**Kick-off memo: floor robot**

A home-goods brand that sells only online wants a robot vacuum cleaner that also wet-mops, for flats with hard floors and thin rugs. It travels by parcel. Most returns in this trade are machines that arrive broken, choke on hair, drip or get stuck.

- Volume: 50,000 a year. Factory cost: €75 at most, for a €229 shop price.
- Body of the 350 mm class. It must turn on the spot in a 400 mm gap and pass under furniture with 85 mm clear.
- At most 3.5 kg dry.
- Holds 200 ml of dust and 350 ml of water, a payload of 0.4 kg.
- 3,000 Pa sealed suction, 28 W at full suction, 100 minutes a charge, under 65 dB(A).
- Drives at 0.3 m/s, crosses square 12 mm sills and climbs 10° ramps fully loaded.
- Gathers dirt from 30 mm beyond its body.
- Notices furniture at 5 N or less, stops at stairs, and stops when picked up.
- No dripping while parked.
- A top that wipes clean and resists scratches.
- Emptied without tools. Battery and sweeping parts changed with one screwdriver.
- Survives 0.8 m drops in its carton.
- Household safety to IEC 60335-2-2.

It must take the brand's stock battery pack (14.4 V, 2,600 mAh, 37 × 37 × 69 mm). It must charge at 19 V from the brand's dock, whose two upward contacts stand 88 mm apart, or from a 5.5 × 2.1 mm plug.

The maker moulds and assembles small appliances. Its moulds take up to three slides, and it has no paint line. Assembly is by hand with screwdrivers, so wrong fitting should be hard or harmless.

**Design reasoning**

**What the gaps and sills ask for**

The 400 mm gap settles the plan. A 350 mm square has a diagonal of 495 mm and jams, so the body is round, with its two driven wheels on the centre line. It then turns about its own middle. The strip at the nose reaches 178.8 mm from that middle, so the turning circle is 358 mm.

The 85 mm clearance settles the top. A laser turret would add some 20 mm to a 75 mm body, and it costs a motor and a sensor. Steering by gyroscope and wheel counts is cheaper and keeps the top flat, but the map is coarser.

Loaded, the robot weighs 3.7 kg. A 10° ramp asks 3.7 × 9.81 × sin 10° = 6.3 N, before the drag of the mop.

**Sweeping without a roller**

A powered roller under the suction port lifts more from carpet, but it winds up hair and needs its own drive. The floors here are mostly hard, so I use two side brushes and a plain port, 80 × 9 mm. At 5.6 l/s the air passes it at 5.6/0.72 = 7.8 m/s. A chin 6 mm above the floor brings the flow down to the dirt, and a 37° ramp leads it up into the bin.

The brushes stand 147 mm from the centre and reach 72 mm, about 40 mm beyond the bumper at its front corners. The blower is a bought 15 W brushless unit on three rubber grommets. Its exhaust runs between bin and left wheel, through foam, to slots in the side.

**One gear train, four times**

Wheels and brushes both need a small motor slowed down. Four bought gearmotors would be easy but dear, so cost decides for one moulded train used in all four drives. Its stages are 12:44, 12:50 and 12:44, or 56:1, over 55 mm between motor and output.

- Wheel: 5,000 rpm becomes 89 rpm, and on a 65 mm tyre that is 0.30 m/s. Torque is 5 mN m × 56 × 0.73 = 0.2 N m, or 6.2 N at each tyre. Both give 12.3 N against the ramp's 6.3 N.
- Brush: 8,400 rpm becomes 150 rpm, with 0.05 N m.

The first pinion is brass. The moulded gears alternate acetal and nylon, so that no plastic gear meshes with one of its own kind. The cases are glass-filled nylon, which holds the gear centres. Each output axle is 6 mm steel in two sintered bushes.

**Keeping the tyres on the floor**

The wheel's gear case is also its suspension arm, which saves a separate bracket. It swings 28° about the motor's axis, and the wheel drops 55 × sin 28° = 26 mm. A spring pulls with 13 N, 30.5 mm above the pivot, which presses the wheel down with 13 × 30.5/55 = 7.2 N. As the wheel hangs free, a finger on the arm trips a switch, which tells that the robot is picked up.

A caster roller of 11 mm radius can't climb a 12 mm edge. A 35° ramp under the nose therefore meets the sill first, and two skids reaching down to 4.5 mm lift the caster onto it. The bumper's lower strip stands 15.4 mm up, so the sill passes beneath. The tyres have grooves that hook on the edge.

A full tank would lift the caster when the mop is off. Nearly 130 mm behind the axle, 0.35 kg of water, with 0.05 kg of dust at 62 mm, pull with 49 kg mm, while 3.0 kg at an estimated 10 mm ahead hold with only 30. A steel bar behind the caster, 0.26 kg at 104 mm ahead of the axle, adds 27. On level floors 57 against 49 keep the caster down. If that 10 mm is really under 7 they don't, so the balance must be weighed.

**A bumper for light touches and hard knocks**

The front half of the rim slides back 4 mm. Switches behind it would need careful setting. Instead, two levers share one spring and carry flags in light gates on the main board. The spring's 5 N act at 6.5 mm, and the bumper bears at 30 mm, so the two levers push with 2 × 5 × 6.5/30 = 2.2 N. A gate opens after 1.1 mm. In a hard knock the strip comes up against the chassis's nose, so the levers don't take the blow. Infrared pairs behind a dark window see furniture earlier, and three sensors look down for stairs.

**Dust and water in one drawer**

A bin under a lid in the top would cut the top in two and let spills in. Mine pulls out at the rear. The dust chamber measures 52 × 146 × 27 mm under the filter, or 205 ml. The tank behind it has about 97 cm² of floor and 37 mm of depth, which leaves 350 ml after posts and pump well.

A wick or plain drip holes would be cheaper but go on dripping when parked. A small pump has valves that open at 3 kPa, while 50 mm of water gives only 0.5 kPa. The tank's lid is welded by ultrasound, since a screwed joint that long needs a gasket and many screws. The mop plate hangs on three pairs of magnets and fits one way round.

**The top, and the parcel**

Moulded ABS scratches, and there is no paint line. A 3 mm tempered glass disc wipes clean and costs 0.59 kg, which the 3.5 kg limit allows. Adhesive foam film backs it, and the rim stands 2 mm above it to take a flat blow.

**Moulds and bought parts**

At 50,000 a year the maker's rigid plastic pieces are injection moulded, the shells in coloured ABS. Most walls are 2 to 2.5 mm with 0.6° of draft, and edges on which mould halves shut lean 4°. The bumper uses all three permitted slides. Motors, blower, pump, pack, filter and sensors are bought. The small screws that clamp the suction duct have a dry nylon patch, because liquid thread lock cracks ABS.

**Leads that mustn't be swapped harmfully**

One main board lies over the front of the chassis. On it, only sockets with the same pin-out take the same plug. One slip is left: the key lead's far plug also fits the wheel sockets, where motor voltage could reach the controller. The key board needs a ZH socket. The leads of main switch and supply socket lie between pegs on the exhaust duct, and the bumper's lead hangs in a loop. The pack's lead passes a 3 A fuse and the main switch, which cuts every drive.

**Building and opening it**

Gearboxes and bin are built first. Caster and charging pads enter the chassis from below. Brush drives, steel bar, wheel arms, housings, blower and ducts drop in from above, housings and exhaust duct into collars that locate them. Main board, levers and bumper follow, then rear shell and top, screwed from below. Pack, brushes and bin come last. The pack lies behind a door with two screws and each brush is held by one. The caster's roller pulls out to clear hair.

**Check against the brief**

- Gap and furniture: met, with 75 mm height and a 358 mm circle, beyond which only the bristles reach, and they bend.
- Mass: met, 3.3 kg dry.
- Dust and water: met, 205 and 350 ml.
- Suction: the blower is rated at 3,000 Pa sealed; leakage is to be tested, and any loss must be made up by a stronger blower. Noise: to be tested.
- Power: blower and brushes take about 18 W, which leaves 10 W for wheels, pump and logic. That is tight; to be tested. The wheel motors' rated 2 × 0.35 A alone take 10 W, so at that load the controller must ease the blower.
- Running time: missed at full suction. 37.4 Wh/28 W is 80 minutes; 100 minutes needs a mean of 22 W. The controller therefore needs an everyday setting, and the brand must say whether that counts. If rugs get full suction for a quarter of the time, it takes (28 − 22)/0.75 = 8 W off the blower for the rest; what it then picks up and how long the pack lasts are to be tested.
- Speed: met at 14.4 V, 0.30 m/s by gearing at the motor's rated speed; what remains as the pack runs down must be worked out.
- Ramp: the torque suffices; grip and mop drag are to be tested.
- Sills: 12 mm passes under the strip. Climbing on smooth floors depends on grip, and is to be tested.
- Reach beyond the body: met at the front corners, with about 40 mm; missed beside a straight path, where the bristles pass the body's side by only 109 + 72 − 176 = 5 mm. Longer bristles would reach the tyres and cover more of the side cliff sensors, which the tips already overlap by 4 mm (false stops must be ruled out), and the chassis has no room for an axis further out. Along walls the controller must therefore keep turning the nose to the wall, which brings the front corner's 40 mm there; the time this takes is to be tested, and the brand asked if it will do.
- Furniture: 2.2 N from the spring; sliding friction is to be tested. Stairs and pick-up: to be tested.
- Dripping: the valves hold six times the water's head; to be tested over time. But the tank's vent lets no air out, and 10 K of warming adds 101 × 10/293 = 3.4 kPa, which opens them. It needs a vent that works both ways.
- Top: met by the glass; the raised ABS rim round it can scratch. The moulds of bumper and rear shell give it a fine grain, on which scratches show less; whether it still wipes clean is to be tested. Carton drops: to be tested, with the glass as the main risk.
- Emptying and service: met; a latch frees the bin, and one PH1 driver fits door and brush screws.
- Battery, dock and plug: met, with pads 88 mm apart. The bay leaves the pack only 0.7 mm of height, which a foam pad fills, so its tolerance must be asked for.
- IEC 60335-2-2: to be tested. There is no emergency stop beyond the main switch.
- Cost: €75 is not shown, as nothing is costed; the parts list must be priced. The shared gear train, the plain port and the missing turret serve it.

One weak spot remains. With a full tank and no mop, the steel bar leaves 57 − 49 = 8 kg mm to hold the caster down. Up a 10° ramp, 3.7 kg at an estimated 45 mm above the floor pull back with 3.7 × 45 × tan 10° = 29. The robot then rocks back by one degree onto two tail skids. Another 21/104 = 0.2 kg of steel would prevent it but use up the 3.5 kg limit, so I leave the tail to the skids there. If it steers badly on them, that steel must go in.

design.py (build123d, millimetres) builds the pieces and their assembly, and ends with product, the parts list, where each made piece names the folder of its shop programs. Its other words: bodies: what moves as one, the first standing still; joins: how the copies of a body hold; joints: a tree, each at 0 in the pose drawn; stops: copies that meet at the end of a range; couples: gears, screws, belts and cables; followers: pushed along until they touch; rolls: how it runs on the floor; springs: their two ends; cables: drawn only; order: each copy with the way it comes from, and how far; show: about six seconds of the product at work; along: threaded on before the wire is fixed; limbs: a latch, tab or flap that bends as part of its piece; yearly: how many are made in a year; spec: the ratings, loads, sizes and flows of such a product; drives: what moves each axis; tools: tool points with their payload. Part 1 of 4:

FILE: design.py
"""Robot vacuum and mop, 350 mm. It drives toward -x; its left side is -y. Bearings count from +x, anticlockwise from above."""

import math

from build123d import *


LEFT, RIGHT = -1, 1
SIDES = (LEFT, RIGHT)
DRAFT = 0.6  # on moulded walls, ribs and bosses
SHUT_OFF = 4  # on edges along which the halves of a mould shut on each other
WALL, THIN = 2.5, 2.0  # outer shells and chassis floor; inner mouldings
INSIDE_R, OUTSIDE_R, ROOT_R = THIN / 2, 3 * THIN / 2, 0.6  # where walls meet, and at the roots of ribs
PILOT, CLEAR, BOSS = 2.3, 3.2, 6.6  # for thread-forming screws of 2.9
PILOT_S, CLEAR_S, BOSS_S = 1.7, 2.5, 5.2  # for thread-forming screws of 2.2
SINK = 1.2  # counterbore under the floor

# Outer skin
BODY_R, HEIGHT, LEAN = 175, 75, 1
SHELL_FOOT, SHELL_EDGE, BEVEL_Z, RIM_OUT, RIM_IN = 18, 1, 67, 166.5, 161.5
SHELL_LIP, BUMPER_LIP = 64, 66  # lower edge of the rim's inner lip
SHELL_END, BUMPER_END, END_SLANT = 11.5, 7.5, 25
BUMPER_SHIFT, BUMPER_FOOT, STRIP_FOOT, STRIP_R = 2.5, 20, 15.4, BODY_R + 1.3
BUMPER_TRAVEL, SIDE_PLAY, STRIP_IN, STRIP_BEVEL, STRIP_RIBS = 4, 2.5, 168, (1.5, 0.6), (2, 4, 7, 11, 15, 19)
END_TAB, END_TAB_Z, BAFFLE_R = (-22, 0, 153, 165), (64.6, 67), (158, 171.4)
WINDOW_Z, WINDOW_END = (31, 56), -25
WINDOW_LAP, WINDOW_FLANGE = 2.5, 1.3
RIB_Z, RIB_END, RIB_PROUD = (22.5, 28), 3, 1.4
VENT_BEARING, VENT_HALF, VENT_TOP, VENT_CORNER = 295, 33, 59, 4
SLOTS, SLOT_PITCH, SLOT_W, SLOT_Z = 13, 4.4, 2.2, (23, 56)
INLET_BEARING, SWITCH_Y, JACK_Y, SWITCH_Z = 313, -8, 9, 32  # main switch and supply socket, side by side
GLASS_D, GLASS_Z, FILM = 318, (70, 73), 0.5
DECK_Z = (67.3, GLASS_Z[0] - FILM)
GATE_ROOM = (4.5, 0.7)  # half width and depth of the reliefs that face the marks of edge gates
FILM_HOLE = 12  # room under the glass for the mark of the top cover's sprue
KEYS, KEY_D, KEY_RING_D = [(-16.5, 18), (-16.5, 48)], 17.6, 22
KEY_TRAVEL, KEY_FLANGE, KEY_BOARD_Z, TACT_H = 0.25, (66, 67), 59, 4.3
KEY_SCREWS = [(KEYS[0][0], KEYS[0][1] - 15), (KEYS[1][0], KEYS[1][1] + 15)]

# Chassis
BELLY, FLOOR = 11, 13.5
NOSE_X, NOSE_R = BUMPER_TRAVEL - BUMPER_SHIFT - SIDE_PLAY, STRIP_IN - SIDE_PLAY
RAMP_X, RAMP_R, RAMP = 12, 170.6, 35  # centre and foot of the cone under the nose, which runs out toward the sides; its slope
FLARE_X, FLARE_R, EDGE_R, EDGE_Z = 19, 163, 172.2, (18.5, 21)
# Skids under the belly: y, the x of their four corners, lowest z. The first pair lifts the caster onto a sill, the second leads a sill under the mop,
# the third carries the tail on a ramp when the tank is full and the mop is off
SKIDS, SKID_W = [(22.4, (-155, -138, -120, -106), 4.5), (66, (30, 42, 45, 47), 7.5), (108, (86, 104, 110, 120), 2)], 2.4
POST_R, SHELL_BEARINGS, STRIP_BEARINGS = 166, (36, 80, 280, 324), (92, 124, 160, 200, 236, 268)
PILLAR_D, PILLAR_TOP, TAB_Z = 10.4, 58.8, (59, 61)
TAB_POSTS, REAR_POSTS, CENTRE_POSTS = [(-128, s * 76) for s in SIDES], [(120, s * 88) for s in SIDES], [(-14, -13), (8, 56)]
COVER_POSTS = TAB_POSTS + REAR_POSTS + CENTRE_POSTS
PACK_X, PACK_SIZE, BAY_ROOF, PACK_PAD = -64, (37, 69, 37), (50.7, 52.2), (16, 56, 1)
DOOR, DOOR_SCREWS = (-88, -28.5, -50, 50), [(PACK_X, s * 44) for s in SIDES]
TROUGH, PACK_PLUG_AT, PACK_PLUG = (-31, -18, 30), (-39, 2), (5.6, 9.8, 15)  # at least 15 of room for a finger at each end of the plug
PAD_AT, PAD_SIZE, PAD_T, PAD_FOOT, PAD_SCREW = (-135, 44), (14, 18), 0.5, 15, 14
PAD_BEND, PAD_Z, PAD_END, PAD_SEAT = 3 * PAD_T, BELLY - PAD_T, PAD_SCREW + 4, PAD_FOOT + PAD_T
CLIFFS, CLIFF_EAR, CLIFF_SEAT = [(-38, -154, 0), (-156, 0, 90), (-38, 154, 0)], 14, 21.5
SPEAKER_AT, SPEAKER_D, FELT_WASHER, FELT_SEAT = (75, 115), 28, (22, 13.2, 3), FLOOR + 2.5
SPRUE_AT, SPRUE_HOLE = (-1.2, 0), 6  # the hole lies under the inlet frame's chin
CABLE_PEGS, PEG_D, PEG_TOP = [(-52, -154.2), (-52, 154.2), (30, 93), (30, 99)], 2.6, 36

# Gear train, the same in both wheel arms and both brush drives; x runs from the motor to the axle
STAGES = [(0.5, 12, 44), (0.6, 12, 50), (0.8, 12, 44)]  # module, pinion, wheel
SHIFT, BACKLASH, END_PLAY, WHEEL_FACES = 0.3, 0.05, 0.15, [(2.4, 5.4), (6, 9.2), (1.45, 5.6)]
SHAFTS = [sum(m * (a + b) / 2 for m, a, b in STAGES[:k]) for k in range(4)]
ARM = SHAFTS[3]
CASE_DEPTH, CASE_R, HUB_OUT = 10, 21.5, 4
CASE_SCREWS, MOTOR_SCREWS = [(-11, 0), (40, -16.7), (40, 16.7)], [(0, -8.5), (0, 8.5)]
PIN_D, PIN_Z, BUSH_D, BUSH_FLANGE = 2, -2, 9, 1
GEAR_GATE, GATE_GROOVE = (2.4, 1.2), (1.7, 3.1, 0.7)  # radius and diameter of the pin gates on the first two gears; radii and depth of the lid's grooves, in which their marks run
GATE_PAD = (7.5, 2.4)  # radius and diameter of the pad that the output gear is gated on
PINION_Z, PINION_LENGTH, PINION_BORE = 1.6, 4, 2
AXLE_D, AXLE_PLAY, AXLE_OUT, AXLE_FLAT, FLAT_LENGTH, AXLE_KNURL = 6, 0.04, 11.5, 2, 6, (13.5, 19.5)
AXLE_LENGTH, AXLE_THREAD, AXLE_DRILL, WEB = AXLE_OUT + CASE_DEPTH + HUB_OUT, 6, 8, 1.5

# Wheels and suspension
TRACK, WHEEL_D, WHEEL_W, RIM_D, TREADS, TYRE_KEYS = 240, 65, 18, 55, 24, 6
TREAD_GROOVE = (3.4, 2.4)  # wide and deep enough to hook on the edge of a sill
AXLE_Z, PIVOT_X, CASE_Y, DROP = WHEEL_D / 2, -ARM, 132, 28
COLLAR_D, TRUNNION_D, HORN_R, HORN_HALF, HORN_LEAN = 28, 8, 30.5, 4, DROP / 2
FINGER_R, FINGER_D, FINGER_LENGTH = 27, 3.6, 7.5
HOUSING, HOUSING_ROOF = (-74, 37, 107.3, 149.5), AXLE_Z + CASE_R
HOUSING_SCREWS, HOUSING_BOSSES = [(-76, 128), (-28, 105.3), (20, 151.5)], (180, 270, 90)  # and the bearings at which their bosses stand off the wall
SPRING_Y, SPRING_Z, SPRING_D, ANCHOR_X = CASE_Y + CASE_DEPTH + THIN / 2, 63, 6.4, 28
EYE_D, EYE_LUG = 1.6, (2.2, 4.2)  # eye for a spring's hook; length and width of the lug that the hook goes round
LIFT_Y, LIFT_PEGS, LIFT_HIGH = 133, [(4, -3.25), (4, 3.25)], 5.8
PLUNGER_Y, PLUNGER_OUT, LIFT_TRAVEL, LIFT_PRESS = 3, 2.3, 2, 1.3  # the switch trips at 0.7
CASTER_X, CASTER_TRAIL, ROLLER_D, ROLLER_W = -128, 6, 22, 14
WELL_R, WELL_ROOF, FORK_Z, STEM_BOSS = 20.3, 29, 24, 41
BALLAST, BALLAST_Z, BALLAST_SEAT = (-120, -88, -27, 27), (WELL_ROOF + THIN, WELL_ROOF + THIN + 20), 3  # it rests on the caster's well and two towers
BALLAST_SCREWS = [(-97, s * 18) for s in SIDES]
STEM_D, STEM_HEAD, STEM_TOP, STEM_GROOVE = 4, (7, 1.3), 43.8, (3.2, 41.4, 42.05)

# Side brushes
BRUSH_X, BRUSH_Y, BRUSH_R, BRUSH_POSE = -99, 109, 72, {LEFT: 275.5, RIGHT: 191}
BRUSH_CASE_Z, BRUSH_EARS, BRUSH_WELL = 30.5, [(-22, 0), (38, -24.5), (38, 24.5)], (15, FELT_SEAT - 1.6)  # radius and height of the well's roof
TUFT_Z, TUFT_TILT, TUFT_D, TUFT_IN, SLEEVE_R = 10.7, 15, 3.4, 7.5, 17  # the bristles slope down from TUFT_Z at their root

# Air path
# 5.6 W of air power draw about 5.6 l/s: 8 m/s in the port and up the ramp, 9 m/s under the chin, which lifts sand and rice
PORT, MOUTH, HOOD_TOP, HOOD_EAVES, INLET_SLOPE = (5, 14, -40, 40), (-38, 38, 22, 33), 38, 16, 37
INLET_SCREWS, FRAME_Z, CHIN_X, CHIN_Z, GASKET_X = [(20, s * (PORT[3] + 4.3)) for s in SIDES], 9.2, (-9, 2), 6, 30.6
FAN_AT, FAN_Z, FAN_LUGS, GROMMET_Z = (-10, -68), (33, 46), [(39, 110), (40, 185), (37, 355)], (31, 37.6)
NOZZLE_Y, NOZZLE_FOOT, DUCT_BEARING, DUCT_Z, DUCT_EARS = (-104, -84), 22, 38.4, (48, 61.6), [(0, -23), (0, 23)]
DUCT_R, DUCT_LENGTH, DUCT_HIGH = (16, 44.8), 110, 11  # the passage's half widths at the fan and at its far end, and its height there
OUTLET, EXHAUST_X, EXHAUST_TOP, EXHAUST_BEARING, FOAM_R = (-68, 14, 53.3, 59.2), 24, 58.8, 306.5, 156
DUCT_MOUTH = (*OUTLET[:2], DUCT_Z[0] + THIN, OUTLET[3])

# Bin, tank and mop
BIN_X, BIN_HALF, BIN_TOP, BIN_CORNER, BIN_EDGE, BIN_HOME, BIN_PULL = 34, 76, 63.6, 4, 1.5, 0.9, 150
BAY_HALF, BIN_LEAD, LEDGE_END, LEDGE_RAMP = BIN_HALF + 0.1, (3, 2), 142, 8
PARTITION_X, FILTER_Z, FILTER_TOP, TANK_Z, BIN_RIM = 91, 42.5, 53, 53, 60.6
TANK_WALL, TANK_LEDGE, BEAD, FILLER_TOP = 1.6, 2, 0.3, 58
PUMP_Z, PUMP_BOX, PUMP_CORNER = 51.5, (8.6, -8.5, 44), 3  # the pump's box: half width, and its ends in y
TANK_LID_Z = (TANK_Z + BEAD, TANK_Z + BEAD + THIN)
GRIP_X, GRIP_HALF, GRIP_Z, PADDLE_Z = 156.3, 12, (36.6, 38.6), 43.2  # the recess in the bin's back, the ledge across it, the latch's paddle
LID_Z, LID_GASKET_T, LID_WEB, LID_TURN, HINGE_X = BIN_TOP - THIN, 1.5, 3.2, 160, PARTITION_X + 4.5
CATCH_Y, CATCH_Z, CATCH_HALF, CATCH_TURN, CATCH_LIP = 30, 46, 6, 4.5, 4
PUMP_X, DIP_Y, DRIP_Y, FILLER_AT, VALVE_AT = 119, 10, 0, (135, -42), (140, 30)
CONTACT_X, CONTACT_Z, CONTACT_POST = 116, 57, (102, 85)
COVER_SCREWS, MOP_STUDS, MOP_REST = [(132, s * 62) for s in SIDES], [(101, -50), (101, 50), (143, 0)], 157
LATCH_X, LATCH_HALF, LATCH_TURN, LATCH_BITE, COVER_SEAT = 136, 9, 6.5, 1.6, LID_Z
MOP_X, MOP_HALF, MOP_R, CLOTH_T, MOP_Z = 62, 102, 163, 4, 3.6
SKI_TIP, SKI_HEEL = (48, 8.5), (60.4, 1.8)
MAGNET, MAGNET_Z = (6, 2), FLOOR + 3  # diameter and height; the lower magnet's seat

# Boards and bumper levers
BOARD_T, BOARD_Z, BOARD = 1.6, 55, (-128, -44, -63, 63)
BOARD_SCREWS = [(x, s * 58) for x in (BOARD[0] + 5, BOARD[1] - 5) for s in SIDES]
SENSOR_Z, SENSOR_R, SENSOR_SPAN = 52, (156, 170), 58
LEVER_AT, LEVER_Z, LEVER_NOSE, LEVER_HALF, LEVER_LUG = (-141, 27), (61.5, 63.5), 6.5, 4.5, (2, 3.2)
GATE_AT, GATE_SIZE, GATE_GAP, FLAG_LAP = (-122, 27.5), (5.5, 4, 4), 3, 0.7  # the flag clears the beam after 2.1 degrees, 1.1 of the bumper's travel
# Sockets: JST series, ways, x, y of the pin row, bearing of the mouth. Only sockets with the same pin-out take the same plug, so swapped leads do no harm
SOCKET_SIZES = {"GH": (1.25, 4.5, 0.5, 4.3, 4.25), "ZH": (1.5, 4.5, 0.35, 5.65, 3.7), "PH": (2.0, 3.9, 1.35, 6.25, 4.8), "XH": (2.5, 4.9, 2.3, 9.2, 6.1)}  # pitch, extra width, back, front, height
SOCKET_AMPS = {"GH": 1, "ZH": 1, "PH": 2, "XH": 3}
SOCKETS = {
    "battery": ("XH", 3, -53.2, -8, 0), "switch": ("XH", 2, -53.2, -45, 0), "jack": ("PH", 2, -50.3, -35, 0), "fan": ("XH", 4, -53.2, -24, 0),
    "speaker": ("GH", 2, -49.3, 8, 0), "keys": ("ZH", 6, -49.7, 33, 0), "bin": ("PH", 3, -50.3, 47, 0),
    "bumper": ("PH", 10, -121.7, 8, 180), "front cliff": ("PH", 4, -121.7, -12, 180), "pads": ("PH", 2, -121.7, -42, 180),
    **{f"{side} {name}": (series, ways, x, s * y, s * 90) for side, s in (("left", LEFT), ("right", RIGHT))
       for name, series, ways, x, y in (("brush", "ZH", 2, -110, 57.3), ("cliff", "PH", 4, -97, 56.7), ("lift", "ZH", 3, -85, 57.3), ("wheel", "PH", 6, -68, 56.7))},
}
KEY_SOCKET, SENSOR_SOCKET = ("PH", 6, -20.7, 33, 180), ("PH", 10, -157.8, -37.1, 13.2)
MOTOR_TAG, LIFT_TAG, PANEL_TAG = 12, 5, 2.5  # solder tags, from the middle of a brush motor, a lift switch, and the main switch or supply socket


def tan(angle):
    return math.tan(math.radians(angle))


def polar(r, bearing, about=(0, 0)):
    return about[0] + r * math.cos(math.radians(bearing)), about[1] + r * math.sin(math.radians(bearing))


def skin(z, inset=0):
    """Radius of the side wall at height z."""
    return BODY_R - (z - SHELL_FOOT) * tan(LEAN) - inset


def outline(points, r=0, corners=None):
    """A sketch through the points, with all corners or those numbered rounded to r."""
    anticlockwise = sum(a[0] * b[1] - a[1] * b[0] for a, b in zip(points, points[1:] + points[:1])) > 0
    sketch = Face(Wire.make_polygon(points if anticlockwise else points[::-1]))
    if r:
        chosen = points if corners is None else [points[k] for k in corners]
        sketch = sketch.fillet_2d(r, [v for v in sketch.vertices() if any(math.dist((v.X, v.Y), p) < 1e-6 for p in chosen)])
    return sketch


def rect(x0, x1, y0, y1, r=0, grow=0):
    (x0, x1), (y0, y1) = sorted((x0, x1)), sorted((y0, y1))
    return outline([(x0 - grow, y0 - grow), (x1 + grow, y0 - grow), (x1 + grow, y1 + grow), (x0 - grow, y1 + grow)], r)


def disc(d, at=(0, 0)):
    return Face(Wire.make_circle(d / 2, Plane(at)))


def link(a, ra, b, rb):
    """A sketch of two circles and the tangents between them."""
    way = math.degrees(math.atan2(b[1] - a[1], b[0] - a[0]))
    off = math.degrees(math.acos((ra - rb) / math.dist(a, b)))
    p, q, r, s = polar(ra, way - off, a), polar(rb, way - off, b), polar(rb, way + off, b), polar(ra, way + off, a)
    return Face(Wire([Edge.make_line(p, q), Edge.make_three_point_arc(q, polar(rb, way, b), r), Edge.make_line(r, s), Edge.make_three_point_arc(s, polar(ra, way + 180, a), p)]))


def tail(x, half, r, corner=0):
    """A sketch with a straight front at x, straight sides and a back of radius r about the robot's centre."""
    end = math.sqrt(r * r - half * half)
    corners = [(end, half), (x, half), (x, -half), (end, -half)]
    sketch = Face(Wire([*Wire.make_polygon(corners, close=False).edges(), Edge.make_three_point_arc(corners[3], (r, 0), corners[0])]))
    return sketch.fillet_2d(corner, sketch.vertices().group_by(Axis.X)[0]) if corner else sketch


def prism(sketch, z0, z1, draft=DRAFT):
    """The sketch extruded from z0 to z1, narrowing on its way."""
    way = Vector(0, 0, abs(z1 - z0))
    solid = Solid.extrude_taper(sketch, way, draft) if draft else Solid.extrude(sketch, way)
    return (solid if z1 > z0 else solid.mirror(Plane.XY)).moved(Pos(0, 0, z0))


def along_x(sketch, x0, x1, draft=0):
    """A sketch in (y, z) extruded along x."""
    return prism(sketch, x0, x1, draft).moved(Plane.YZ.location)


def along_y(sketch, y0, y1, draft=0):
    """A sketch in (x, z) extruded along y."""
    return prism(sketch, -y0, -y1, draft).moved(Plane.XZ.location)


def cone(at, d, z0, z1, draft=DRAFT):
    base, h = Plane((*at, z0), x_dir=(1, 0, 0), z_dir=(0, 0, z1 - z0)), abs(z1 - z0)
    return Solid.make_cone(d / 2, d / 2 - h * tan(draft), h, base) if draft else Solid.make_cylinder(d / 2, h, base)


def turned(profile, r=0, corners=None):
    """A profile in (radius, z) revolved about z."""
    return Solid.revolve(outline(profile, r, corners).moved(Plane.XZ.location), 360, Axis.Z)


def rounded(solid, z, r=INSIDE_R):
    """The solid with its edges at height z rounded."""
    return solid.fillet(r, solid.edges().filter_by_position(Axis.Z, z - 0.01, z + 0.01))


def rooted(solid, z, r=INSIDE_R):
    """What stands of the solid above a floor at height z, with a radius round its root."""
    floor = prism(rect(-200, 200, -200, 200), z, z - 20, 0)
    both = floor + solid
    root = both.faces().filter_by_position(Axis.Z, z - 0.01, z + 0.01).sort_by(SortBy.AREA)[-1].inner_wires()[0]
    return both.fillet(r, root.edges()) - floor


# Features of the piece that is being built
def pad(sketch, z0, z1, draft=DRAFT):
    add(prism(sketch, z0, z1, draft))


def pocket(sketch, z0, z1, draft=DRAFT):
    cut(prism(sketch, z0, z1, draft))


def bosses(places, d, z0, z1, draft=DRAFT):
    add([cone(at, d, z0, z1, draft) for at in places])


def holes(places, d, z0, z1, draft=0):
    cut(*(cone(at, d, z0, z1, draft) for at in places))


def pilots(places, d, mouth, end):
    """Drafted holes for thread-forming screws, of diameter d halfway along the screw."""
    holes(places, d + 0.08, mouth, end, DRAFT)


def cut(*tools):
    add(list(tools), mode=Mode.SUBTRACT)


def keep(tool):
    add(tool, mode=Mode.INTERSECT)


def pillars(places, foot, top, d=PILLAR_D, well=7.2, hole=CLEAR, seat=THIN):
    """Hollow pillars, open below; the screw's head bears inside, under the top."""
    bosses(places, d, foot, top)
    holes(places, well, foot, top - seat, DRAFT)
    if hole:
        holes(places, hole, foot, top)


def towers(places, top):
    """Tall bosses on the chassis floor, cored from below, that take a screw from above."""
    pillars(places, BELLY, top, 7.8, 4.6, None, 9)
    pilots(places, PILOT, top, top - 9)


def lead_in(places, d, z, way, size=0.4):
    """Chamfers the mouths at height z of bores that run on toward way."""
    cut(*(cone(at, d + 2 * size, z, z + way * (size + 0.1), 45) for at in places))


def collar(at, bearing):
    """Two thirds of a ring on the chassis floor, with a lead-in; it locates the screw boss that stands off a wall toward bearing."""
    r, top = BOSS / 2 + 0.15, FLOOR + 3
    ring = turned([(r, FLOOR), (r + 1.7, FLOOR), (r + 1.65, top), (r + 0.65, top), (r + 0.03, top - 1)]) & prism(rect(-1.2, 9, -9, 9), FLOOR, top)
    return ring.rotate(Axis.Z, bearing).moved(Pos(*at))


def mirrored(points, side):
    return [(x, side * y) for x, y in points]


def horn_back(z, lean):
    """x of the back of a wheel arm's horn at height z, when it leans back by `lean`."""
    return PIVOT_X + HORN_HALF / math.cos(math.radians(lean)) + (z - AXLE_Z) * tan(lean)


CENTRE = [(0, 0)]
SHELL_POSTS = [polar(POST_R, a) for a in SHELL_BEARINGS]
STRIP_POSTS = [polar(POST_R, a) for a in STRIP_BEARINGS]
FAN_POSTS = [polar(r, a, FAN_AT) for r, a in FAN_LUGS]
BRUSH_POSTS = [(BRUSH_X + s * v, s * (BRUSH_Y - ARM + u)) for s in SIDES for u, v in BRUSH_EARS]
CLIFF_POSTS = [polar(CLIFF_EAR, a, (x, y)) for x, y, a in CLIFFS]
PAD_POSTS = [(PAD_AT[0], s * (PAD_AT[1] + PAD_SCREW)) for s in SIDES]
PAD_TAGS = [(x - 4.5, y) for x, y in PAD_POSTS]
LEVER_POSTS = [(LEVER_AT[0], s * LEVER_AT[1]) for s in SIDES]
FINGER_SWING = polar(FINGER_R, 90 - HORN_LEAN)[0]  # each way from the pivot
LIFT_X = PIVOT_X + FINGER_SWING + FINGER_D / 2 - LIFT_PRESS + PLUNGER_OUT
HORN_X = horn_back(SPRING_Z - SPRING_D / 2, -HORN_LEAN)
EXHAUST_SCREWS = [polar(2, EXHAUST_BEARING + 90, polar(r, EXHAUST_BEARING)) for r in (112, 146)]


# ---- The skin

def rim_body(foot, edge=0):
    """The solid ring that rear shell and bumper are cut from: wall, bevel, flat and rounded inner lip."""
    low = [(skin(foot, edge), foot), (skin(foot + edge), foot + edge)] if edge else [(skin(foot), foot)]
    return turned([(RIM_IN, HEIGHT), (RIM_IN - (HEIGHT - foot) * tan(DRAFT), foot), *low, (skin(BEVEL_Z), BEVEL_Z), (RIM_OUT, HEIGHT)], 1.5, [0])


def rim_room(lip):
    """The hollow under the rim."""
    roof = HEIGHT - WALL
    return turned([(0, 0), (skin(0, WALL), 0), (skin(BEVEL_Z - 1, WALL), BEVEL_Z - 1), (RIM_OUT - 1.1, roof), (RIM_IN + 2.3, roof), (RIM_IN + THIN, lip), (0, lip)], INSIDE_R, [2, 3, 4])


def half_plan(end, way, inset=0):
    """What lies behind (way 1) or ahead of (way -1) the two slanted end faces."""
    x = lambda y: end + way * inset / math.cos(math.radians(END_SLANT)) + (y - RIM_OUT) * tan(END_SLANT)
    side = [(x(150), 150), (x(300), 300), (way * 300, 300)]
    return prism(outline(side + mirrored(side, LEFT)[::-1]), BELLY, HEIGHT + 5)


def half_room(lip, end, way):
    """The hollow under one half of the rim, rounded into its two end walls."""
    half = (cone((0, 0), 2 * skin(0, WALL - 0.02), 0, HEIGHT, LEAN).rotate(Axis.Z, 90 + 90 * way) & half_plan(end, way, WALL)).solid()
    return rim_room(lip) & half.fillet(WALL / 2, [edge for edge in half.edges() if abs(edge.center().Y) > RIM_OUT and BELLY + 1 < edge.center().Z < HEIGHT - 1])


def under_lip(lip):
    """A cone under the rim's lip, which leans the inner edges of the end walls."""
    return cone((0, 0), 2 * (RIM_IN + 0.5 + lip * tan(SHUT_OFF)), 0, lip, SHUT_OFF)


def band(z0, z1, outer, inner, flank=0.2):
    """A ring on the side wall between two depths under the skin; it is narrower by flank at each edge on the inner one."""
    return turned([(skin(z0, outer), z0), (skin(z1, outer), z1), (skin(z1 - flank, inner), z1 - flank), (skin(z0 + flank, inner), z0 + flank)])


def round_end(z0, z1, end):
    """Ends a band in a half circle at x = end, on both sides."""
    r = (z1 - z0) / 2 + 0.3
    return along_y(link((-200, (z0 + z1) / 2), r, (end - r, (z0 + z1) / 2), r), -200, 200)


def vent_outline(grow=0, foot=SHELL_FOOT - 2):
    half, top = VENT_HALF + grow, VENT_TOP + grow
    return outline([(-half - 1, foot), (half + 1, foot), (half, top), (-half, top)], VENT_CORNER + grow, [2, 3])


def shell_notches():
    """The openings in the rear shell's wall, for the vent panel and the bin, and the bin's lead-in."""
    bay, high = rect(120, 260, -BIN_HALF - 1.3, BIN_HALF + 1.3), SHELL_LIP + 1.6
    lead = turned([(skin(SHELL_LIP, THIN), SHELL_LIP), (skin(SHELL_LIP, THIN), SHELL_LIP - 1), (280, SHELL_LIP - 1), (280, high), (skin(high), high)])
    return [along_x(vent_outline(0.3), 150, 185).rotate(Axis.Z, VENT_BEARING), prism(bay, BELLY, SHELL_LIP) + (lead & prism(bay, BELLY, high))]


SWITCH_SEAT = skin(SWITCH_Z, 0.7)
PANEL_PARTS = {"switch": (SWITCH_Y, (8.6, 13.6), (10.5, 15)), "jack": (JACK_Y, (9, 11), (11, 13))}  # place, cut-out, bezel


def panel_holes():
    """Cut-outs and flat seats of the main switch and the supply socket, along +x."""
    tools = []
    for y, (w, h), (bw, bh) in PANEL_PARTS.values():
        tools.append(along_x(rect(y - w / 2, y + w / 2, SWITCH_Z - h / 2, SWITCH_Z + h / 2), 168, 180))
        tools.append(along_x(rect(y - bw / 2, y + bw / 2, SWITCH_Z - bh / 2, SWITCH_Z + bh / 2, 0.5, 0.2), SWITCH_SEAT, 180))
    return tools


def make_rear_shell():
    with BuildPart() as room:
        add(half_room(SHELL_LIP, SHELL_END, 1))
        add(under_lip(SHELL_LIP))
        holes(SHELL_POSTS, BOSS + 0.3, HEIGHT, PILLAR_TOP, DRAFT)  # leaves the screw bosses
        cut(*(prism(rect(150, 180, y - 0.7, y + 0.7), HEIGHT, SHELL_LIP - 1) for y in (-5, 5)))  # leaves two ribs that keep the latch's barb out of the hollow
    with BuildPart() as part:
        add(rim_body(SHELL_FOOT, SHELL_EDGE))
        keep(half_plan(SHELL_END, 1))
        cut(room.part, *shell_notches())
        cut(*(tool.rotate(Axis.Z, INLET_BEARING) for tool in panel_holes()))
        pilots(SHELL_POSTS, PILOT, PILLAR_TOP, HEIGHT - 3.5)
    return part.part


def make_vent_panel():
    """Drawn about +x. Its flange lies behind the shell and stands on the chassis edge."""
    foot, seat, top, back = SHELL_FOOT, EDGE_Z[1], VENT_TOP + 5, WALL + 1.7
    with BuildPart() as part:
        add(turned([(skin(foot), foot), (skin(top), top), (skin(top, back), top), (skin(seat, back), seat), (skin(seat, 2.2), seat), (skin(foot, 2.2), foot)]))
        keep(along_x(vent_outline(2.5), 150, 185))
        cut(band(foot - 1, top + 1, -1, WALL + 0.05, 0) - along_x(vent_outline(), 150, 185))  # leaves the flange
        cut(band(foot - 1, top + 1, 2.4, back + 1, 0) & along_x(vent_outline(-2), 150, 185))
        ys = [(k - (SLOTS - 1) / 2) * SLOT_PITCH for k in range(SLOTS)]
        cut(*(along_x(link((y, SLOT_Z[0] + SLOT_W / 2), SLOT_W / 2, (y, SLOT_Z[1] - SLOT_W / 2), SLOT_W / 2), 150, 185) for y in ys))
    return part.part


def end_tab(side, grow=0):
    x0, x1, y0, y1 = END_TAB
    return rect(x0, x1, side * y0, side * y1, 3, grow)


def tab_web(y, low):
    """The width of the web that a slotted tab hangs on, from the lip down to `low`."""
    return prism(rect(-170, -100, y - 7.7, y + 7.7), BUMPER_LIP, low, SHUT_OFF)


def make_bumper():
    """Drawn about its own centre, which lies BUMPER_SHIFT ahead of the robot's."""
    low, high = WINDOW_Z
    with BuildPart() as room:
        add(half_room(BUMPER_LIP, BUMPER_END, -1))
        add(under_lip(BUMPER_LIP))
        holes(STRIP_POSTS, 6.4, HEIGHT, SENSOR_Z + BOARD_T, DRAFT)  # leaves the screw bosses
        lip = cone((0, 0), 2 * (RIM_IN + THIN), BUMPER_LIP, TAB_Z[0])
        cut(*(lip & tab_web(y, TAB_Z[0]) for _, y in TAB_POSTS))  # leaves the webs of the tabs
    with BuildPart() as part:
        add(rim_body(BUMPER_FOOT))
        keep(half_plan(BUMPER_END, -1))
        cut(room.part)
        add(band(*RIB_Z, 0.5, -RIB_PROUD, 0.8) & round_end(*RIB_Z, RIB_END))
        cut(band(low - 0.3, high + 0.3, -0.3, WINDOW_FLANGE + 0.05, 0.3) & round_end(low - 0.2, high + 0.2, WINDOW_END + 0.2))
        cut(band(low + WINDOW_LAP - 0.3, high - WINDOW_LAP + 0.3, 1, WALL + 0.3, 0.3) & round_end(low + WINDOW_LAP, high - WINDOW_LAP, WINDOW_END - WINDOW_LAP))
        cut(along_x(rect(-GATE_ROOM[0], GATE_ROOM[0], high - 1, high + GATE_ROOM[1]), -skin(high), -skin(high, WINDOW_FLANGE - 0.2), 3))  # for the window's gate
        for x, y in TAB_POSTS:  # slotted tabs guide it and are its forward stop
            x += BUMPER_SHIFT
            add(prism(link((-160, y), 7, (x, y), 7), *TAB_Z, 0) & cone((0, 0), 2 * RIM_IN + 1, *TAB_Z, 0))
            pocket(link((x - BUMPER_TRAVEL - 0.35, y), 3.5, (x - 0.25, y), 3.5), *TAB_Z, 0)
        # A tab at each end slides under the top cover, and bears the robot's weight when it is picked up by the bumper
        add([prism(end_tab(s), *END_TAB_Z, 0) & cone((0, 0), 2 * (RIM_IN + THIN - 0.1), *END_TAB_Z, 0) for s in SIDES])
        pilots(STRIP_POSTS, PILOT_S, SENSOR_Z + BOARD_T, HEIGHT - 4)
    return part.part


def make_window():
    low, high = WINDOW_Z
    with BuildPart() as part:
        add(band(low, high, 0, WINDOW_FLANGE, 0.1) & round_end(low, high, WINDOW_END))
        lap = WINDOW_LAP + 0.1
        add(band(low + lap, high - lap, 1, WALL - 0.1, 0.3) & round_end(low + lap + 0.2, high - lap - 0.2, WINDOW_END - lap - 0.2))
    return part.part


BAFFLE_EDGE = [(-STRIP_IN - 0.6, STRIP_FOOT + THIN), (-BAFFLE_R[0], SENSOR_Z - 12)]  # it slopes, to clear the front cliff sensor


def make_bumper_strip():
    """Sills up to 15 pass under it; a higher one trips the bumper."""
    r, flange, lip, (wide, high), (inner, outer) = STRIP_R, STRIP_FOOT + THIN, BUMPER_FOOT - 0.4, STRIP_BEVEL, BAFFLE_R
    with BuildPart() as part:
        add(turned([(STRIP_IN, STRIP_FOOT), (r - wide, STRIP_FOOT), (r, STRIP_FOOT + high), (r - 0.1, BUMPER_FOOT - 0.7), (r - 0.8, BUMPER_FOOT), (r - 2.7, BUMPER_FOOT), (r - 2.8, flange), (STRIP_IN, flange)]))
        keep(half_plan(BUMPER_END, -1))
        pocket(rect(-BODY_R - 0.15, -STRIP_IN, -GATE_ROOM[0], GATE_ROOM[0]), BUMPER_FOOT, BUMPER_FOOT - GATE_ROOM[1], 3)  # for the bumper's gate
        # A ribbed lip between the front pillars meets the chassis's nose at the end of the travel; the baffle stands between the two homing receivers
        add(turned([(STRIP_IN, flange), (STRIP_IN + WALL, flange), (STRIP_IN + WALL - 0.05, lip), (STRIP_IN + 0.03, lip)]) & prism(rect(-190, 0, -STRIP_POSTS[2][1], STRIP_POSTS[2][1]), flange, lip))
        add([prism(rect(STRIP_IN + 1, r - 2, -0.7, 0.7), flange, lip).rotate(Axis.Z, 180 + s * bearing) for s in SIDES for bearing in STRIP_RIBS])
        baffle = [(-outer, flange), *BAFFLE_EDGE, (-inner - 0.2, SENSOR_Z - 0.3), (0.4 - outer, SENSOR_Z - 0.3)]
        add(along_y(outline(baffle), -2, 2) & prism(rect(-190, 0, -1, 1), flange, SENSOR_Z))
        # The four front pillars clamp the sensor board against the bumper's bosses
        pillars(STRIP_POSTS[1:-1], STRIP_FOOT, SENSOR_Z, 8.4, 5.6, CLEAR_S, 1.6)
        pillars(STRIP_POSTS[::5], STRIP_FOOT, SENSOR_Z + BOARD_T, 8.4, 5.6, CLEAR_S, 1.6 + BOARD_T)
    return part.part


def make_glass():
    r, (low, top) = GLASS_D / 2, GLASS_Z
    with BuildPart() as part:
        add(turned([(0, low), (r, low), (r, top - 0.8), (r - 0.8, top), (0, top)]))
        holes(KEYS, KEY_RING_D + 1, low, top)
    return part.part


def make_glass_film():
    with BuildPart() as part:
        bosses(CENTRE, GLASS_D - 4, DECK_Z[1], GLASS_Z[0], 0)
        holes(KEYS, KEY_RING_D + 4, DECK_Z[1], GLASS_Z[0])
        holes(CENTRE, FILM_HOLE, DECK_Z[1], GLASS_Z[0])
    return part.part


def make_top_cover():
    """Carries the glass and the keys; its edge is the dark floor of the groove behind the glass."""
    under, top = DECK_Z
    with BuildPart() as part:
        pad(link((0, 0), RIM_IN - SIDE_PLAY, (2, 0), RIM_IN - SIDE_PLAY + 0.05), top, under)
        # Screw bosses, sleeves for the bumper's tabs and ribs over the bin
        bosses(COVER_POSTS, BOSS, under, PILLAR_TOP)
        bosses(TAB_POSTS, 10, under, TAB_Z[1] + 0.3)
        bosses(KEY_SCREWS, BOSS_S, under, KEY_BOARD_Z + BOARD_T)
        bosses([(LIFT_X + 3, s * LIFT_Y) for s in SIDES], 3, under, HOUSING_ROOF + THIN + LIFT_HIGH + 0.05)  # keep the lift switches on their pegs
        runner = along_y(outline([(0, under), (0, BIN_TOP + 0.4), (132, BIN_TOP + 0.4), (144, under)]), -70, 70)
        add([prism(rect(BIN_X + 2, 145, y - 0.7, y + 0.7), under, BIN_TOP) & runner for y in (-58, -22, 22, 58)])
        pad(rect(GASKET_X - THIN - 1.9, GASKET_X - THIN - 0.3, *OUTLET[:2]), under, DUCT_Z[1] + 0.6)  # backs the suction duct's flange
        add([prism(rect(x - 0.7, x + 0.7, -half, half), under, under - 1.6) for x, half in ((-105, 100), (-78, 100), (-36, 100), (12, 100))])
        pilots(COVER_POSTS, PILOT, PILLAR_TOP, under + 0.6)
        pilots(KEY_SCREWS, PILOT_S, KEY_BOARD_Z + BOARD_T, under + 0.6)
        holes(KEYS, KEY_RING_D - 1.5, under, top)
    return part.part


def make_key_ring():
    r, bore, top = KEY_RING_D / 2, KEY_D / 2 + 0.3, GLASS_Z[1] + 0.2
    with BuildPart() as part:
        add(turned([(bore, DECK_Z[0]), (r - 0.85, DECK_Z[0]), (r - 0.8, DECK_Z[1]), (r, DECK_Z[1]), (r - 0.05, top - 0.3), (r - 0.35, top), (bore + 0.4, top), (bore + 0.1, top - 0.3)]))
    return part.part


def make_key():
    r, top, stem = KEY_D / 2, GLASS_Z[1] + 0.2, KEY_BOARD_Z + BOARD_T + TACT_H
    with BuildPart() as part:
        bosses(CENTRE, KEY_D + 3, *KEY_FLANGE, 0)  # the flange keeps it under the ring, with 0.3 of play
        add(turned([(0, KEY_FLANGE[1]), (r + 0.05, KEY_FLANGE[1]), (r - 0.05, top - 0.4), (r - 0.45, top), (0, top)]))
        holes(CENTRE, KEY_D - 2.8, KEY_FLANGE[0], top - 1.6, DRAFT)
        bosses(CENTRE, 2.8, top - 1.6, stem)
    return part.part


def tuft_axis(r):
    """Height of a tuft's axis at radius r, where the floor doesn't bend it."""
    return TUFT_Z - (r - TUFT_IN) * tan(TUFT_TILT)


def tuft_rod(d, start, end):
    """A rod on that axis along +x, with upright ends."""
    rod = Solid.make_cylinder(d / 2, 2 * BRUSH_R, Plane((0, 0, tuft_axis(0)), x_dir=(0, 1, 0), z_dir=(1, 0, -tan(TUFT_TILT))))
    return rod & prism(rect(start, end, -d, d), -20, 20, 0)


def make_tuft():
    """A straight bundle of nylon bristles along +x from the brush's axis. Free, its tip would lie 6.5 under the floor; it is drawn as the floor bends it up by 9 and spreads it."""
    root, tip, tip_z, locks = SLEEVE_R + 0.5, BRUSH_R - 1.5, 2.5, 14
    section = lambda x, z, wide, high, groove: Wire.make_polygon([
        (x, wide * y, z + high * up) for y, up in (polar(1 - groove * (k % 2), 180 * k / locks) for k in range(2 * locks))])
    bent = lambda t: tuft_axis(root + t * (tip - root)) + (tip_z - tuft_axis(tip)) * t * t * (3 - t) / 2
    sections = [section(root + t * (tip - root), bent(t), 1.6 + 2.8 * t, 1.6 + (tip_z - 1.6) * t, 0.12 + 0.1 * t) for t in (0, 0.25, 0.5, 0.75, 1)]
    with BuildPart() as part:
        add(tuft_rod(TUFT_D, TUFT_IN, root + 0.5))
        add(Solid.make_loft([*sections, section(BRUSH_R, tip_z, 3.6, 2.1, 0.4)], ruled=True))
    return part.part


# ---- Chassis and what it carries

def under_flare():
    """What lies under and outside the chassis's rising rear edge."""
    behind = prism(rect(FLARE_X - EDGE_Z[0] * tan(SHUT_OFF), 400, -400, 400), 0, 30, SHUT_OFF)
    return turned([(FLARE_R, BELLY), (FLARE_R, 0), (320, 0), (320, EDGE_Z[0]), (EDGE_R, EDGE_Z[0])]) & behind


def under_nose():
    """What lies under and ahead of the nose's ramp."""
    top = BELLY + 10 * tan(RAMP)
    return turned([(RAMP_R, BELLY), (RAMP_R, 0), (320, 0), (320, top), (RAMP_R + 10, top)]).moved(Pos(RAMP_X, 0)) & prism(rect(-400, -39, -400, 400), 0, 30, SHUT_OFF)


def nose():
    """The floor's front half. Its edge rises to the height of the bumper's strip, and is the bumper's back stop."""
    dish = turned([(0, BELLY), (RAMP_R + 15, BELLY), (RAMP_R + 15, FLOOR + 15 * tan(RAMP)), (RAMP_R, FLOOR), (0, FLOOR)], OUTSIDE_R, [3]).moved(Pos(RAMP_X, 0))
    return dish & cone((NOSE_X, 0), 2 * NOSE_R, BELLY, 30) & prism(rect(-200, FLARE_X + 1, -200, 200), BELLY, 30, 0)


def skid(y, corners, low):
    profile = outline(list(zip(corners, (BELLY, low, low, BELLY))), 1, [1, 2])
    blade = along_y(profile, y - SKID_W, y + SKID_W) & prism(rect(-200, 200, y - SKID_W / 2, y + SKID_W / 2), BELLY, 0)
    return rooted(blade.solid().mirror(Plane.XY), -BELLY, ROOT_R).mirror(Plane.XY)


def brush_well(at, top):
    """A flat cone on the belly, up to a roof at height top."""
    r = BRUSH_WELL[0]
    return turned([(0, BELLY), (r + (top - BELLY) / tan(RAMP), BELLY), (r, top), (0, top)]).moved(Pos(*at))


def flare():
    low, high = EDGE_Z
    dish = turned([(0, BELLY), (EDGE_R, BELLY), (EDGE_R, low), (EDGE_R - 0.05, high), (EDGE_R - 1, high), (FLARE_R - 1, FLOOR), (0, FLOOR)], OUTSIDE_R, [5])
    return dish & prism(rect(FLARE_X, 200, -200, 200), BELLY, 30)


def journal(d, side):
    """Room for the arm's collar or trunnion, about the pivot."""
    return along_y(disc(d + 0.3, (PIVOT_X, AXLE_Z)), *sorted((side * (CASE_Y - 32), side * (CASE_Y + 22) if d == TRUNNION_D else side * (CASE_Y - 15))))


def pack_plug_plan(grow=0):
    w, length, _ = PACK_PLUG
    return rect(-w / 2, w / 2, -length / 2, length / 2, 0, grow)


def bay_plan(grow=0):
    """The battery's bay, with the trough for the pack's lead behind it."""
    (long, wide, _), (end, y0, y1) = PACK_SIZE, TROUGH
    front, back, half = PACK_X - long / 2 - 1 - grow, PACK_X + long / 2 + 1 + grow, wide / 2 + 1 + grow
    corners = [(front, -half), (back, -half), (back, y0 - grow), (end + grow, y0 - grow), (end + grow, y1 + grow), (back, y1 + grow), (back, half), (front, half)]
    plan = outline(corners, THIN + grow, [0, 1, 3, 4, 6, 7])
    return plan.fillet_2d(OUTSIDE_R - grow, [v for v in plan.vertices() if (v.X, v.Y) in (corners[2], corners[5])])

def make_chassis():
    _, x1, y0, y1 = HOUSING
    caster, door_seat, brushes = [(CASTER_X, 0)], BELLY + THIN, [(BRUSH_X, s * BRUSH_Y) for s in SIDES]
    pad_wells = [(PAD_AT[0] - PAD_SIZE[0] / 2 - 0.3, PAD_AT[0] + PAD_SIZE[0] / 2 + 0.3, s * (PAD_AT[1] + PAD_SIZE[1] / 2 - 2.2), s * (PAD_AT[1] + PAD_END + 0.3)) for s in SIDES]
    with BuildPart() as part:
        add([nose(), flare()])
        add([brush_well(at, FELT_SEAT) & cone((NOSE_X, 0), 2 * NOSE_R, BELLY, 30) for at in brushes])
        # Room in the nose for the bumper's pillars and the front cliff sensor; a rail under each end of the bumper
        for x, y in STRIP_POSTS[1:-1]:
            pocket(link((x - BUMPER_SHIFT, y), 6.5, (x - BUMPER_SHIFT + BUMPER_TRAVEL, y), 6.4), 30, BELLY)
        pocket(rect(CLIFFS[1][0] - 4.2, CLIFFS[1][0] + 4.2, -10.4, 10.4), 30, FLOOR)
        add([prism(rect(-14, 2, s * (NOSE_R - 3.3), s * (NOSE_R - 1.7)), BELLY, STRIP_FOOT - 0.3) for s in SIDES])
        # Walls of the bin's bay with a notch for the contacts, and stiffening ribs
        add([rooted(prism(rect(BIN_X, 151, s * BAY_HALF, s * (BAY_HALF + WALL)), BELLY, BIN_TOP - 4), FLOOR) for s in SIDES])
        pocket(rect(CONTACT_X - 8.4, CONTACT_X + 8.4, BIN_HALF - 2, BIN_HALF + 4), BIN_TOP, CONTACT_Z - 3)
        add([rooted(prism(rect(x - 0.8, x + 0.8, BIN_HALF + 1, top), BELLY, FLOOR + 8), FLOOR, ROOT_R) for x, top in ((52, 150), (100, 122))])
        add(rooted(prism(rect(-36, BIN_X + 2, BAY_HALF + 0.5, BAY_HALF + 2.1), BELLY, FLOOR + 8), FLOOR, ROOT_R))
        add([prism(rect(GASKET_X + 0.6, bin_front(FLOOR) - BIN_HOME, s * (BIN_HALF - 16), s * (BAY_HALF + 1.2)), BELLY, FLOOR + 6) for s in SIDES])  # the bin stops here as it is pushed home
        # Battery bay with the seat of its door and a trough for the pack's lead; wells of the charging pads and the caster
        add(rooted(prism(rect(*DOOR, 6, 2.3), BELLY, door_seat + THIN), FLOOR))
        add(rooted(rounded(prism(bay_plan(THIN), BELLY, BAY_ROOF[1]), BAY_ROOF[1], WALL), door_seat + THIN))
        add([prism(rect(*well, 1.6, 1.6), BELLY, PAD_SEAT + THIN) for well in pad_wells])
        bosses(DOOR_SCREWS, BOSS, BELLY, 24)
        add(rooted(rounded(cone(*caster, 2 * (WELL_R + THIN), BELLY, WELL_ROOF + THIN), WELL_ROOF + THIN, OUTSIDE_R), FLOOR))
        bosses(caster, STEM_D + 4.4, WELL_ROOF, STEM_BOSS)
        # Collars that locate the wheel housings, the inlet hood and the exhaust duct
        add([collar((x, s * y), s * way) for (x, y), way in zip(HOUSING_SCREWS, HOUSING_BOSSES) for s in SIDES])
        add([collar(at, 90 * s) for at, s in zip(INLET_SCREWS, SIDES)] + [collar(at, EXHAUST_BEARING + 90) for at in EXHAUST_SCREWS])
        # Lower halves of the bearings of the wheel arms
        for s in SIDES:
            add(prism(rect(PIVOT_X - 11, PIVOT_X + 11, s * y0, s * (y0 + THIN)), BELLY, AXLE_Z - 7) - journal(COLLAR_D, s))
            add(prism(rect(PIVOT_X - 3.9, PIVOT_X + 3.9, s * (y1 - 2.3), s * (y1 + 0.5)), BELLY, AXLE_Z - 3.2) - journal(TRUNNION_D, s))
        pad(rect(EXHAUST_X, EXHAUST_X + THIN, *NOZZLE_Y), BELLY, NOZZLE_FOOT - 0.3)  # closes the exhaust duct under the fan's nozzle
        add(cone(SPEAKER_AT, SPEAKER_D + 3.8, BELLY, FLOOR + 3) - cone(SPEAKER_AT, SPEAKER_D + 0.6, FLOOR + 3, FLOOR))
        # Bosses, towers and pillars
        bosses(BRUSH_POSTS, BOSS_S, BELLY, BRUSH_CASE_Z)
        bosses(CLIFF_POSTS, BOSS_S, BELLY, CLIFF_SEAT)
        bosses(PAD_POSTS, BOSS_S, BELLY, PAD_SEAT + 7)
        bosses(CABLE_PEGS, PEG_D + 0.2, BELLY, PEG_TOP)
        bosses(FAN_POSTS, 4.5, GROMMET_Z[0], GROMMET_Z[1])
        bosses(LEVER_POSTS, 4.8, LEVER_Z[0], LEVER_Z[1] + 0.2, 0)
        towers(BOARD_SCREWS, BOARD_Z)
        towers([CONTACT_POST], CONTACT_Z - 3)
        towers(BALLAST_SCREWS, BALLAST_Z[0])
        pillars(FAN_POSTS, BELLY, GROMMET_Z[0], 7.4, 4.2, None, 3)
        pillars(LEVER_POSTS, BELLY, LEVER_Z[0], 7.8, 4.6, None, 6)
        add([rooted(cone(at, PILLAR_D, BELLY, FLOOR + 2 * INSIDE_R), FLOOR) for at in COVER_POSTS])
        pillars(COVER_POSTS + SHELL_POSTS, BELLY, PILLAR_TOP)
        cut(under_flare(), under_nose())
        add([skid(s * y, corners, low) for y, corners, low in SKIDS for s in SIDES])
        # Hollows from below
        cut(prism(rect(*DOOR, 4, 0.3), BELLY, door_seat), rounded(prism(bay_plan(), BELLY, BAY_ROOF[0]), BAY_ROOF[0]))
        cut(*(prism(rect(*well), BELLY, PAD_SEAT) for well in pad_wells), *(brush_well(at, BRUSH_WELL[1]) for at in brushes))
        pocket(rect(DOOR[0] - 0.3 - GATE_ROOM[1], DOOR[0] + 1, -GATE_ROOM[0], GATE_ROOM[0]), BELLY, door_seat)  # for the door's gate
        holes(PAD_TAGS, 2.5, PAD_SEAT, PAD_SEAT + THIN)
        cut(rounded(cone(*caster, 2 * WELL_R, BELLY, WELL_ROOF), WELL_ROOF))
        holes(caster, STEM_D + 0.2, WELL_ROOF, STEM_BOSS)
        lead_in(caster, STEM_D + 0.2, WELL_ROOF, 1)
        pocket(pack_plug_plan(0.1).moved(Pos(*PACK_PLUG_AT)), *BAY_ROOF, 0)
        pilots(DOOR_SCREWS, PILOT, door_seat, 24)
        for places, mouth, end in ((FAN_POSTS, GROMMET_Z[1], GROMMET_Z[0] - 3), (LEVER_POSTS, LEVER_Z[1] + 0.2, LEVER_Z[0] - 6), (BRUSH_POSTS, BRUSH_CASE_Z, FLOOR),
                                   (CLIFF_POSTS, CLIFF_SEAT, BELLY + 1.6), (PAD_POSTS, PAD_SEAT, PAD_SEAT + 7)):
            pilots(places, PILOT_S, mouth, end)
        # Openings in the floor
        ledge = [(PARTITION_X + 1, BIN_HALF - 6), (LEDGE_END, BIN_HALF - 6), (LEDGE_END, BAY_HALF - 0.05), (200, BAY_HALF - 0.05)]
        pocket(outline(ledge + mirrored(ledge, LEFT)[::-1]), EDGE_Z[1] + 1, BELLY)
        ramp = [(LEDGE_END - LEDGE_RAMP, FLOOR), (LEDGE_END + 1, BELLY + 0.4), (LEDGE_END + 1, FLOOR)]  # lifts a bin that is offered low
        cut(prism(rect(120, 200, -BAY_HALF - 0.15, BAY_HALF + 0.15), EDGE_Z[1] + 1, FLOOR), along_y(outline(ramp), 0.1 - BAY_HALF, BAY_HALF - 0.1))
        port = PORT[0], GASKET_X - THIN, *PORT[2:]
        cut(prism(rect(*port), BELLY, FLOOR, 0), prism(rect(PORT[1], *port[1:], 0, INSIDE_R), BELLY, BELLY + INSIDE_R + 0.1, 45))  # chamfered for the root of the frame's ramp
        for s in SIDES:
            opening = [(-41, y0 + 2.3), (x1 - 2.3, y0 + 2.3), (x1 - 2.3, y1 - 2.6), (-66, y1 - 2.6), (-66, CASE_Y - 2.8), (-41, CASE_Y - 2.8)]
            pocket(outline(mirrored(opening, s), 1.5), BELLY, FLOOR, 0)
        cut(*(prism(rect(x - a, x + a, y - b, y + b, 1), BELLY, FLOOR, 0) for x, y, way in CLIFFS for a, b in [(2.7, 8.2) if way else (8.2, 2.7)]))
        holes(brushes, 12.5, BELLY, FELT_SEAT)
        holes([SPRUE_AT], SPRUE_HOLE, BELLY, FLOOR)
        holes([polar(4.8 * ring, 60 * k / max(ring, 1), SPEAKER_AT) for ring in range(3) for k in range(max(6 * ring, 1))], 3.2, BELLY, FLOOR)
        sunk = mirrored(HOUSING_SCREWS, LEFT) + HOUSING_SCREWS + EXHAUST_SCREWS
        holes(sunk + INLET_SCREWS, CLEAR, BELLY, FLOOR)
        holes(sunk, 6.2, BELLY, BELLY + SINK)
    return part.part


def make_battery_door():
    with BuildPart() as part:
        pad(rect(*DOOR, 4), BELLY, BELLY + THIN)
        holes(DOOR_SCREWS, CLEAR, BELLY, BELLY + THIN)
        holes(DOOR_SCREWS, 6.2, BELLY, BELLY + 0.8)
    return part.part


def make_charging_pad():
    """A Z of strip along +y: the pad lies under the floor, and its foot is screwed into a well."""
    (w, length), t, r, low = PAD_SIZE, PAD_T, PAD_BEND, PAD_Z
    y = length / 2
    points = [(-y, low), (y, low), (y, PAD_FOOT), (PAD_END, PAD_FOOT), (PAD_END, PAD_FOOT + t), (y - t, PAD_FOOT + t), (y - t, low + t), (-y, low + t)]
    section = outline(points, r + t, [1, 5])
    section = section.fillet_2d(r, [v for v in section.vertices() if (round(v.X, 3), round(v.Y, 3)) in [tuple(round(c, 3) for c in points[k]) for k in (2, 6)]])
    with BuildPart() as part:
        add(along_x(section, -w / 2, w / 2))
        holes([(0, PAD_SCREW)], CLEAR_S, PAD_FOOT, PAD_FOOT + t)
    return part.part


def make_ballast():
    """A length of flat bar, 32 x 20. It keeps the caster on a level floor when the tank is full and the mop is off."""
    low, top = BALLAST_Z
    with BuildPart() as part:
        pad(rect(*BALLAST), low, top, 0)
        holes(BALLAST_SCREWS, CLEAR, low, top)
        holes(BALLAST_SCREWS, 7.2, low + BALLAST_SEAT, top)
    return part.part


# ---- Gearboxes: z = 0 is the inner face of the motor's plate, and the motor lies below it

def gear_outline(module, teeth, shift, phase=0):
    """Involute teeth of 20 degrees; phase 0 puts a tooth on +x, phase 0.5 a gap."""
    pitch = module * teeth / 2
    base, tip, root = pitch * math.cos(math.radians(20)), pitch + module * (1 + shift), pitch - module * (1.25 - shift)
    involute = lambda r: math.tan(a := math.acos(min(base / r, 1))) - a
    half = lambda r: math.degrees((module * (math.pi / 2 + 2 * shift * tan(20)) - BACKLASH) / (2 * pitch) + involute(pitch) - involute(r))
    start = max(base, root)
    radii, edges = (start, (start + tip) / 2, tip), []
    for k in range(teeth):
        mid, step = 360 * (k + phase) / teeth, 360 / teeth
        up, down = [polar(r, mid - half(r)) for r in radii], [polar(r, mid + half(r)) for r in radii[::-1]]
        feet = polar(root, mid - half(root)), polar(root, mid + half(root)), polar(root, mid + step - half(root))
        edges += [Edge.make_three_point_arc(*up), Edge.make_line(up[2], down[0]), Edge.make_three_point_arc(*down), Edge.make_line(feet[1], feet[2])]
        if root < base:
            edges += [Edge.make_line(feet[0], up[0]), Edge.make_line(down[2], feet[1])]
    return Face(Wire(edges))


def pinion_teeth(stage):
    return gear_outline(*STAGES[stage][:2], SHIFT)


def wheel_teeth(stage):
    return gear_outline(STAGES[stage][0], STAGES[stage][2], -SHIFT, 0.5)


def web(inner, outer, z0, z1):
    """Cores a wheel out between hub and rim."""
    cut(turned([(inner, z0), (outer, z0), (outer - 0.1, z1), (inner + 0.1, z1)]))


def make_pinion():
    with BuildPart() as part:
        pad(pinion_teeth(0), 0, PINION_LENGTH, 0)
        holes(CENTRE, PINION_BORE, 0, PINION_LENGTH)
    return part.part


def make_first_gear():
    low, top = WHEEL_FACES[0]
    with BuildPart() as part:
        pad(wheel_teeth(0), low, top, 0)
        pad(pinion_teeth(1), top, CASE_DEPTH - END_PLAY, 0)
        web(3, 8.5, low, low + 1.2)
        bosses(CENTRE, 4.6, low, END_PLAY)
        holes(CENTRE, PIN_D + 0.12, 0, CASE_DEPTH)
        lead_in(CENTRE, PIN_D + 0.12, END_PLAY, 1, 0.3)
    return part.part


def make_second_gear():
    low, top = WHEEL_FACES[1]
    with BuildPart() as part:
        pad(pinion_teeth(2), END_PLAY, low, 0)
        pad(wheel_teeth(1), low, top, 0)
        web(3.5, 12, top, top - 1.4)
        bosses(CENTRE, 7, top, CASE_DEPTH - END_PLAY)
        holes(CENTRE, PIN_D + 0.12, 0, CASE_DEPTH)
        lead_in(CENTRE, PIN_D + 0.12, END_PLAY, 1, 0.3)
    return part.part


def make_output_gear():
    (low, top), end = WHEEL_FACES[2], BUSH_FLANGE + END_PLAY
    with BuildPart() as part:
        pad(wheel_teeth(2), low, top, 0)
        web(5.2, 14.2, top, top - 2.4)
        add([cone((0, 0), 10.2, top, CASE_DEPTH - end), cone((0, 0), 10.2, low, end)])
        bosses([(GATE_PAD[0], 0)], GATE_PAD[1], low, end, 15)
        holes(CENTRE, AXLE_D - AXLE_PLAY - 0.04, 0, CASE_DEPTH)  # pressed onto the axle's knurl
        lead_in(CENTRE, AXLE_D, end, 1)
        lead_in(CENTRE, AXLE_D, CASE_DEPTH - end, -1)
    return part.part


def make_axle():
    """z = 0 is the driving end, with two flats and an M2.5 thread."""
    r, edge = (AXLE_D - AXLE_PLAY) / 2, 0.4
    with BuildPart() as part:
        add(turned([(0, 0), (r - edge, 0), (r, edge), (r, AXLE_LENGTH - edge), (r - edge, AXLE_LENGTH), (0, AXLE_LENGTH)]))
        cut(*(prism(rect(s * AXLE_FLAT, s * 5, -5, 5), 0, FLAT_LENGTH, 0) for s in SIDES))
        cut(turned([(0, 0), (1.25, 0), (1.25, AXLE_THREAD), (1.025, AXLE_THREAD), (1.025, AXLE_DRILL), (0, AXLE_DRILL + 0.6)]))
    return part.part


def axle_socket(z0, z1):
    """The bore with two flats that takes the axle's end, open at z1."""
    bore = disc(AXLE_D + 0.08) & rect(-AXLE_FLAT, AXLE_FLAT, -5, 5, 0, 0.05)
    cut(prism(bore.faces()[0], z0, z1, 0), cone((0, 0), 2.8, z0 - WEB, z0, 0))
    lead_in(CENTRE, AXLE_D, z1, -1, 0.3)


def case_outline(nose, inset=0):
    return link((0, 0), nose - inset, (ARM, 0), CASE_R - inset)


ARM_NOSE, BRUSH_NOSE = 15.8, 18.5
PINS, OUTPUT = [(x, 0) for x in SHAFTS[1:3]], [(ARM, 0)]


def gear_case(nose):
    """Plate, wall with a lapped edge, screw bosses and the seats of motor, pins and bush."""
    pad(case_outline(nose), -THIN, CASE_DEPTH)
    room = rounded(prism(case_outline(nose, THIN), CASE_DEPTH, 0), 0)
    cut(room.cut(*(cone(at, BOSS_S, 0, CASE_DEPTH) for at in CASE_SCREWS), prism(rect(-nose, CASE_SCREWS[0][0], -1, 1), 0, CASE_DEPTH)))
    bosses(PINS[1:], 5.4, -THIN, -HUB_OUT + 0.6)
    bosses(OUTPUT, BUSH_D + 4, -THIN, -HUB_OUT)
    holes(PINS, PIN_D + 0.06, PIN_Z, 0)
    holes(OUTPUT, BUSH_D - 0.04, -HUB_OUT, 0)
    lead_in(PINS, PIN_D, 0, -1, 0.3)
    lead_in(OUTPUT, BUSH_D, 0, -1, 0.3)
    holes(CENTRE, 6.6, -THIN, 0)  # pilot of the motor's bearing boss
    holes(MOTOR_SCREWS, CLEAR, -THIN, 0)
    pilots(CASE_SCREWS, PILOT_S, CASE_DEPTH, 0.5)
